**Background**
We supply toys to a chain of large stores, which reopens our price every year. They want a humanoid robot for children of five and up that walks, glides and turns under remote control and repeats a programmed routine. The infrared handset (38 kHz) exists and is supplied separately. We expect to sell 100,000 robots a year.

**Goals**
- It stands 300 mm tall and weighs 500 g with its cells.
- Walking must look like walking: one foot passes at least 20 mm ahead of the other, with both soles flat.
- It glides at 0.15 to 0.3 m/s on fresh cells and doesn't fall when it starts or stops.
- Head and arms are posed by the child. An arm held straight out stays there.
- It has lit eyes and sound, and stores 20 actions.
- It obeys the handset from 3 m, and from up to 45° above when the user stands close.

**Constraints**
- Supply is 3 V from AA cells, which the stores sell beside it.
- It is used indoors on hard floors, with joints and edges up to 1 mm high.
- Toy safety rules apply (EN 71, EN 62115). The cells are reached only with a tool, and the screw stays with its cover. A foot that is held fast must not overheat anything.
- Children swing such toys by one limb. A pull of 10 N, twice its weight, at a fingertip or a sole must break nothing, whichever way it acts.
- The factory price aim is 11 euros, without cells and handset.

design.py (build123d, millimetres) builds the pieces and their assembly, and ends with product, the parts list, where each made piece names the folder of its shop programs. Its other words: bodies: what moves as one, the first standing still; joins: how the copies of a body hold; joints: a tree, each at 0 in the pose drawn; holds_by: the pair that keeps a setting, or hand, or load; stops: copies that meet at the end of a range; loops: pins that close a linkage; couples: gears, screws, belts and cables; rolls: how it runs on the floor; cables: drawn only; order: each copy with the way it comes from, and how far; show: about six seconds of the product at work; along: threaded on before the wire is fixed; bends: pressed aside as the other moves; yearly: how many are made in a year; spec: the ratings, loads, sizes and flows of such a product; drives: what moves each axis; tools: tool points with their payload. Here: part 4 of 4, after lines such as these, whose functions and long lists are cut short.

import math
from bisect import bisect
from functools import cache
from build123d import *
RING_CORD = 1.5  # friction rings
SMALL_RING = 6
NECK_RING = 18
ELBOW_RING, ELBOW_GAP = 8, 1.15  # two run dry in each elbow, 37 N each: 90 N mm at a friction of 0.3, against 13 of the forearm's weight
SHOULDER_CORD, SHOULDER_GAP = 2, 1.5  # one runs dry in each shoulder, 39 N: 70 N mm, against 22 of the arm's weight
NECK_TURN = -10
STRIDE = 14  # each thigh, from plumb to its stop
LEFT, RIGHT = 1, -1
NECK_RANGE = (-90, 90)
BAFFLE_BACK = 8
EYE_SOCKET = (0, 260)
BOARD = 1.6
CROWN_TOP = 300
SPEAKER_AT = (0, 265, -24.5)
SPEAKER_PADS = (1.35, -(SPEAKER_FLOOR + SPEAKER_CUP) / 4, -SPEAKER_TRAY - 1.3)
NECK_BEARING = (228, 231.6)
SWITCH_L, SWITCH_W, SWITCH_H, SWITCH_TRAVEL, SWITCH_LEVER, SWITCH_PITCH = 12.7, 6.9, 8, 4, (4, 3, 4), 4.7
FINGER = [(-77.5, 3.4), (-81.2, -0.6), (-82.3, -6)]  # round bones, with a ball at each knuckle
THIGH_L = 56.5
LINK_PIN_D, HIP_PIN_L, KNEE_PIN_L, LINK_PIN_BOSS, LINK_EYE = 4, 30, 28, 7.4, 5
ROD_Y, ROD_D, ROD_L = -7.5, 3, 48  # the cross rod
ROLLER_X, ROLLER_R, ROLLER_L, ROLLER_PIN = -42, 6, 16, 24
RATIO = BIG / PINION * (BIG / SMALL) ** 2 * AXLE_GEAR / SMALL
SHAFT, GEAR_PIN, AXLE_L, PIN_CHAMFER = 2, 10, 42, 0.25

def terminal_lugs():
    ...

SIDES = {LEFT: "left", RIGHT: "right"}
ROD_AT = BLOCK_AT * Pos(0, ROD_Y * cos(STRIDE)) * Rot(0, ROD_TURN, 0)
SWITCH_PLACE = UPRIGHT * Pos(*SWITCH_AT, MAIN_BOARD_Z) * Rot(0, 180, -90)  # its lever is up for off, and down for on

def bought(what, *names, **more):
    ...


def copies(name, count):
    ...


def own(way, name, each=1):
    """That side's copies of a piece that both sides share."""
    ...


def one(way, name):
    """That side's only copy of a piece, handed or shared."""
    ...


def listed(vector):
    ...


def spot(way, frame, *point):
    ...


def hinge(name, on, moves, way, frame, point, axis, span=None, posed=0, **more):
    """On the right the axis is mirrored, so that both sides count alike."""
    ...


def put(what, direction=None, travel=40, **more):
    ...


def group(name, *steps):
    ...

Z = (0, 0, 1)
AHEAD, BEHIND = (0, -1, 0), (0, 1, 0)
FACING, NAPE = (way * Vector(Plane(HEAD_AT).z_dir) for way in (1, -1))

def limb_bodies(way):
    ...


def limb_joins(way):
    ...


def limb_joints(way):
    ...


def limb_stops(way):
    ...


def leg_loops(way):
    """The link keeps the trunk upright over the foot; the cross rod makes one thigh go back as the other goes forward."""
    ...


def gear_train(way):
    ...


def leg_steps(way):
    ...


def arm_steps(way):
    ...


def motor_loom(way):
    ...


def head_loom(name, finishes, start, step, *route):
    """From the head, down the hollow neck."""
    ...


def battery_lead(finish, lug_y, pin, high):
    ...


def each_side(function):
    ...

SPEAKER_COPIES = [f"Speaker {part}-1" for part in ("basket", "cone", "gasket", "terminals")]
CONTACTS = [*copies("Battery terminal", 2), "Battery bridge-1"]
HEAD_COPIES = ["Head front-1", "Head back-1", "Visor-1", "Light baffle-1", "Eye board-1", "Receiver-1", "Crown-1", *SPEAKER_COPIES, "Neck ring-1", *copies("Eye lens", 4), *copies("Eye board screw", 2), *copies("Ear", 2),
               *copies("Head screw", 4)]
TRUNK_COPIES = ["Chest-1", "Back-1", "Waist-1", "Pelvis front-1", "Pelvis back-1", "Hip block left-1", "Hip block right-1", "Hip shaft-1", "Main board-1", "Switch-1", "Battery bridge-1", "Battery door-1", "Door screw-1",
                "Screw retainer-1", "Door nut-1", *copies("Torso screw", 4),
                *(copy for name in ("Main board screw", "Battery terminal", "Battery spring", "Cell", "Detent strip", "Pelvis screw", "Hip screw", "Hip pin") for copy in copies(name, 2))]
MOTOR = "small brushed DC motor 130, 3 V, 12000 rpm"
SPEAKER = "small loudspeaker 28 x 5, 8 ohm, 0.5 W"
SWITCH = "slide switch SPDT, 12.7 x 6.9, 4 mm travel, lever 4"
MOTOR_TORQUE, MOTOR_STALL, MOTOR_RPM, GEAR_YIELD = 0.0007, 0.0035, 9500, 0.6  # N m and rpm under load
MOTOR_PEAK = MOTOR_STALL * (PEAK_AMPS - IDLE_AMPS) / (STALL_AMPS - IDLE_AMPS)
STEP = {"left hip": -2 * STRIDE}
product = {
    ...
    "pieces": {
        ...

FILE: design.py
        **bought(f"ORING {SMALL_RING}x{SHOULDER_CORD}", "Shoulder ring"),
        **bought(f"ORING {ELBOW_RING}x{RING_CORD}", "Elbow ring"),
        **bought(f"ORING {NECK_RING}x{RING_CORD}", "Neck ring"),
        **bought(f"ISO2338 {SHAFT}x{GEAR_PIN}", "Gear pin"),
        **bought(f"ISO2338 {SHAFT}x{ROLLER_PIN}", "Roller pin"),
        **bought(f"ISO2338 {LINK_PIN_D}x{KNEE_PIN_L}", "Knee pin"),
        **bought("CELL AA", "Cell"),
        **bought(MOTOR, "Motor", material="steel", finish="zinc steel", grams=16.6),
        **bought(MOTOR, "Motor shaft", material="steel", finish="steel", grams=0.27),
        **bought("ceramic disc capacitor 100 nF 50 V", "Motor capacitor", material="ceramic", finish="orange plastic", grams=0.15),
        **bought("infrared receiver TSOP38238, 38 kHz", "Receiver", material="epoxy", finish="black plastic", grams=0.3),
        **bought(SPEAKER, "Speaker basket", material="zinc steel", finish="zinc steel", grams=5.2),
        **bought(SPEAKER, "Speaker cone", material="polyester film", finish="black", grams=0.16, flexible=True),
        **bought(SPEAKER, "Speaker gasket", material="grey board", finish="grey", grams=0.08),
        **bought(SPEAKER, "Speaker terminals", material="epoxy board with solder pads", finish="green", grams=0.03),
        **bought(SWITCH, "Switch", material="steel", finish="zinc steel", grams=1.54),
        **bought(SWITCH, "Switch lever", material="PA6", finish="black plastic", grams=0.3),
    },
    "bodies": {**limb_bodies(RIGHT), **limb_bodies(LEFT), "trunk": TRUNK_COPIES, "head": HEAD_COPIES, "cross rod": ["Rod sleeve-1", "Cross rod-1"], "switch lever": ["Switch lever-1"]},
    "joins": [["Speaker gasket-1", "Head back-1", "glue"], ["Crown-1", "Head back-1", "glue"], ["Switch-1", "Main board-1", "solder"], ["Receiver-1", "Eye board-1", "solder"], ["Cross rod-1", "Rod sleeve-1", "press"],
              *([piece, "Back-1", "glue"] for piece in ("Door nut-1", *CONTACTS)), ["Battery spring-1", "Battery bridge-1", "solder"], ["Battery spring-2", "Battery terminal-2", "solder"], *each_side(limb_joins)],
    "joints": [
        # Hips, knees and links all swing STRIDE each way: the linkage ties them to the left hip, which alone is given the range
        hinge("right knee", "right foot", "right thigh", RIGHT, "thigh", (0, -THIGH_L, 0), Z),
        hinge("right hip", "right thigh", "trunk", RIGHT, "thigh", (0, 0, 0), Z),
        hinge("left hip", "trunk", "left thigh", LEFT, "thigh", (0, 0, 0), Z, (-STRIDE, STRIDE), STRIDE, holds_by="load"),  # it swings freely, pushed by the foot motors through the floor
        hinge("left knee", "left thigh", "left foot", LEFT, "thigh", (0, -THIGH_L, 0), Z),
        hinge("cross rod", "trunk", "cross rod", LEFT, "block", (0, ROD_Y, 0), (0, 1, 0), type="turn-slide"),
        hinge("neck", "trunk", "head", LEFT, "torso", (0, NECK_BEARING[1], 0), (0, 1, 0), NECK_RANGE, NECK_TURN, holds_by=["Neck ring-1", "Chest-1"]),
        {"name": "power switch", "type": "slide", "on": "trunk", "moves": "switch lever", "at": listed(SWITCH_PLACE.position), "axis": listed(Plane(SWITCH_PLACE).x_dir), "range": [0, SWITCH_TRAVEL],
         "holds_by": ["Switch lever-1", "Switch-1"]},
        *each_side(limb_joints),
    ],
    "stops": [*({"joint": "left hip", "at": end, "between": ["Thigh inner left-1", "Hip pin-1"]} for end in (-2 * STRIDE, 0)),
              *({"joint": "neck", "at": end - NECK_TURN, "between": ["Head back-1", "Chest-1"]} for end in NECK_RANGE), *each_side(limb_stops)],
    "loops": each_side(leg_loops),
    "couples": each_side(gear_train),
    "bends": [[one(way, "Detent strip"), one(way, "Shoulder axle")] for way in SIDES],
    "rolls": {"along": AHEAD, "wheels": [*([f"{side} wheels", own(way, "Tyre", 2)[0]] for way, side in SIDES.items()), *([f"{side} roller", one(way, "Roller")] for way, side in SIDES.items())]},
    "drives": [{"joint": f"{side} wheels", "by": [one(way, "Motor"), one(way, "Motor shaft")], "rated": round(MOTOR_TORQUE * RATIO * GEAR_YIELD, 3), "peak": round(MOTOR_PEAK * RATIO * GEAR_YIELD, 3),
                "speed": round(6 * MOTOR_RPM / RATIO)} for way, side in SIDES.items()],
    # The hands are fixed fists, with no rated load
    "tools": [{"on": one(way, "Hand"), "at": spot(way, "hand", 0, *FINGER[1]), "payload_kg": 0} for way in SIDES],
    # Supply: two AA cells, 3 V, through the red and black battery leads (AWG 22), a JST XH plug (3 A), the power switch (3 A), a resettable fuse and a reverse guard.
    # Rail VBAT, 3 V, 3 A: the two H-bridges and the step-up converter. With both motors blocked it carries 2.1 A and falls to 1.8 V (1.4 V on half-used cells).
    # Rail +3V3, 0.25 A, from a step-up converter that runs down to 0.9 V: controller, sound memory, amplifier, eye board.
    # Left and right motor (0.5 A; 1.2 A blocked, of the 2.1 A that a stiff supply would give): each its own H-bridge, by a red and black pair (AWG 26, JST PH, 2 A) through hip and knee.
    # Each bridge is fed through a resettable fuse of its own, which holds 0.5 A and trips at 1 A: a blocked motor is cut off.
    # Speaker: the amplifier, by the yellow pair through the neck. Eye lights and infrared receiver: the controller, by the seven-wire loom through the neck.
    "cables": [
        *battery_lead("black", terminal_lugs()[0], -1.25, 4), *battery_lead("red", terminal_lugs()[1], 1.25, 6),
        *each_side(motor_loom),
        *head_loom("speaker", ("yellow", "yellow"), (0, SPEAKER_AT[1] + SPEAKER_PADS[1], SPEAKER_AT[2] - SPEAKER_PADS[2]), (2 * SPEAKER_PADS[0], 0, 0), (0, 254, -13), (-2, 245, -4), (-2, 235, -2)),
        *head_loom("eyes", ("red", "black", "white", "blue", "blue", "blue", "blue"), (*EYE_SOCKET, BAFFLE_BACK - BOARD), (2, 0, 0), (*EYE_SOCKET, -1), (0, 254, -6), (0, 245, 0), (0, 235, 2)),
    ],
    "order": [
        *each_side(leg_steps), *each_side(arm_steps),
        group("cross rod", put("Rod sleeve-1"), put("Cross rod-1", Plane(ROD_AT).z_dir)),
        group("eye board", put("Eye board-1"), put("Receiver-1", FACING)),
        group("eyes", put("Light baffle-1"), put(copies("Eye lens", 4), NAPE), put("@eye board", NAPE), put(copies("Eye board screw", 2), NAPE)),
        group("head back", put("Head back-1"), put(SPEAKER_COPIES, FACING, 50)),
        group("head", put("Head front-1"), put("Visor-1", NAPE), put("@eyes", NAPE), put(copies("Ear", 2), NAPE), put("@head back", NAPE, 50), put(copies("Head screw", 4), NAPE, 50),
              put("Crown-1", Z), put("Neck ring-1", (0, 0, -1))),
        group("main board", put("Main board-1"), put(["Switch-1", "Switch lever-1"], BEHIND)),
        group("bridge", put("Battery bridge-1"), put("Battery spring-1", (-1, 0, 0))),
        group("minus terminal", put("Battery terminal-2"), put("Battery spring-2", (1, 0, 0))),
        group("door", put("Battery door-1"), put("Screw retainer-1", AHEAD)),
        group("back", put("Back-1"), put("Door nut-1", AHEAD), *(put(piece, BEHIND) for piece in ("Battery terminal-1", "@minus terminal", "@bridge")), put("@main board", AHEAD), put(copies("Main board screw", 2), AHEAD)),
        group("chest", put("Chest-1"), put(copies("Detent strip", 2), BEHIND)),  # their grease keeps the strips in their seats
        group("hip shaft", put("Hip shaft-1"), put("Hip screw-2", (-1, 0, 0))),
        group("legs", put("@right leg"), put("@cross rod", (1, 0, 0)), put("@left leg", (1, 0, 0)), put("@hip shaft", (-1, 0, 0), 130), put("Hip screw-1", (1, 0, 0)),
              *(put(one(way, "Thigh panel"), (way, 0, 0)) for way in SIDES)),
        group("lower body", put("Pelvis front-1"), put("@legs", BEHIND, 120), put("Waist-1", BEHIND, 60), put("Pelvis back-1", BEHIND, 60), put(copies("Pelvis screw", 2), BEHIND, 50)),
        # All is laid into the open back, whose board faces the fitter: the five plugs go straight in, and the chest closes over them
        put("@back"), put("@lower body", AHEAD, 120), put("@head", AHEAD, 70), put("@left arm", AHEAD, 120), put("@right arm", AHEAD, 120), put("@chest", AHEAD, 120), put(copies("Torso screw", 4), BEHIND, 50),
        put(copies("Cell", 2), BEHIND), put("@door", path=[[0, 0, -3], [0, 20, 0]]), put("Door screw-1", BEHIND),
    ],
    # The motors walk and slide it; head and arms are posed by hand
    "show": [
        {"move": {"power switch": SWITCH_TRAVEL}, "seconds": 0.3},
        {"light": True, "move": {"left lift": 25, "right lift": 20}, "seconds": 0.5},
        {"move": {**STEP, "left swing": -30, "right swing": 30, "neck": 25}, "seconds": 0.9},
        {"move": {"left hip": 0, "roll": 55, "left swing": 0, "right swing": 0, "neck": 0}, "seconds": 0.9},
        {"move": {**STEP, "left swing": -30, "right swing": 30, "neck": -20}, "seconds": 0.9},
        {"move": {"left hip": -STRIDE, "roll": 220, "left swing": 75, "left elbow": 45, "left wrist": 60, "right lift": 50, "right elbow": -45, "right wrist": -60, "neck": 10}, "seconds": 1.5},
        {"move": {"left hip": 0, "left swing": 0, "left elbow": 0, "left wrist": 0, "right swing": 0, "right lift": 20, "right elbow": 0, "right wrist": 0, "neck": 0}, "seconds": 0.9},
        {"move": {"left lift": 0, "right lift": 0}, "seconds": 0.3},
    ],
    "spec": {"grams": 500, "size": [None, None, CROWN_TOP], "volts": 3},
}
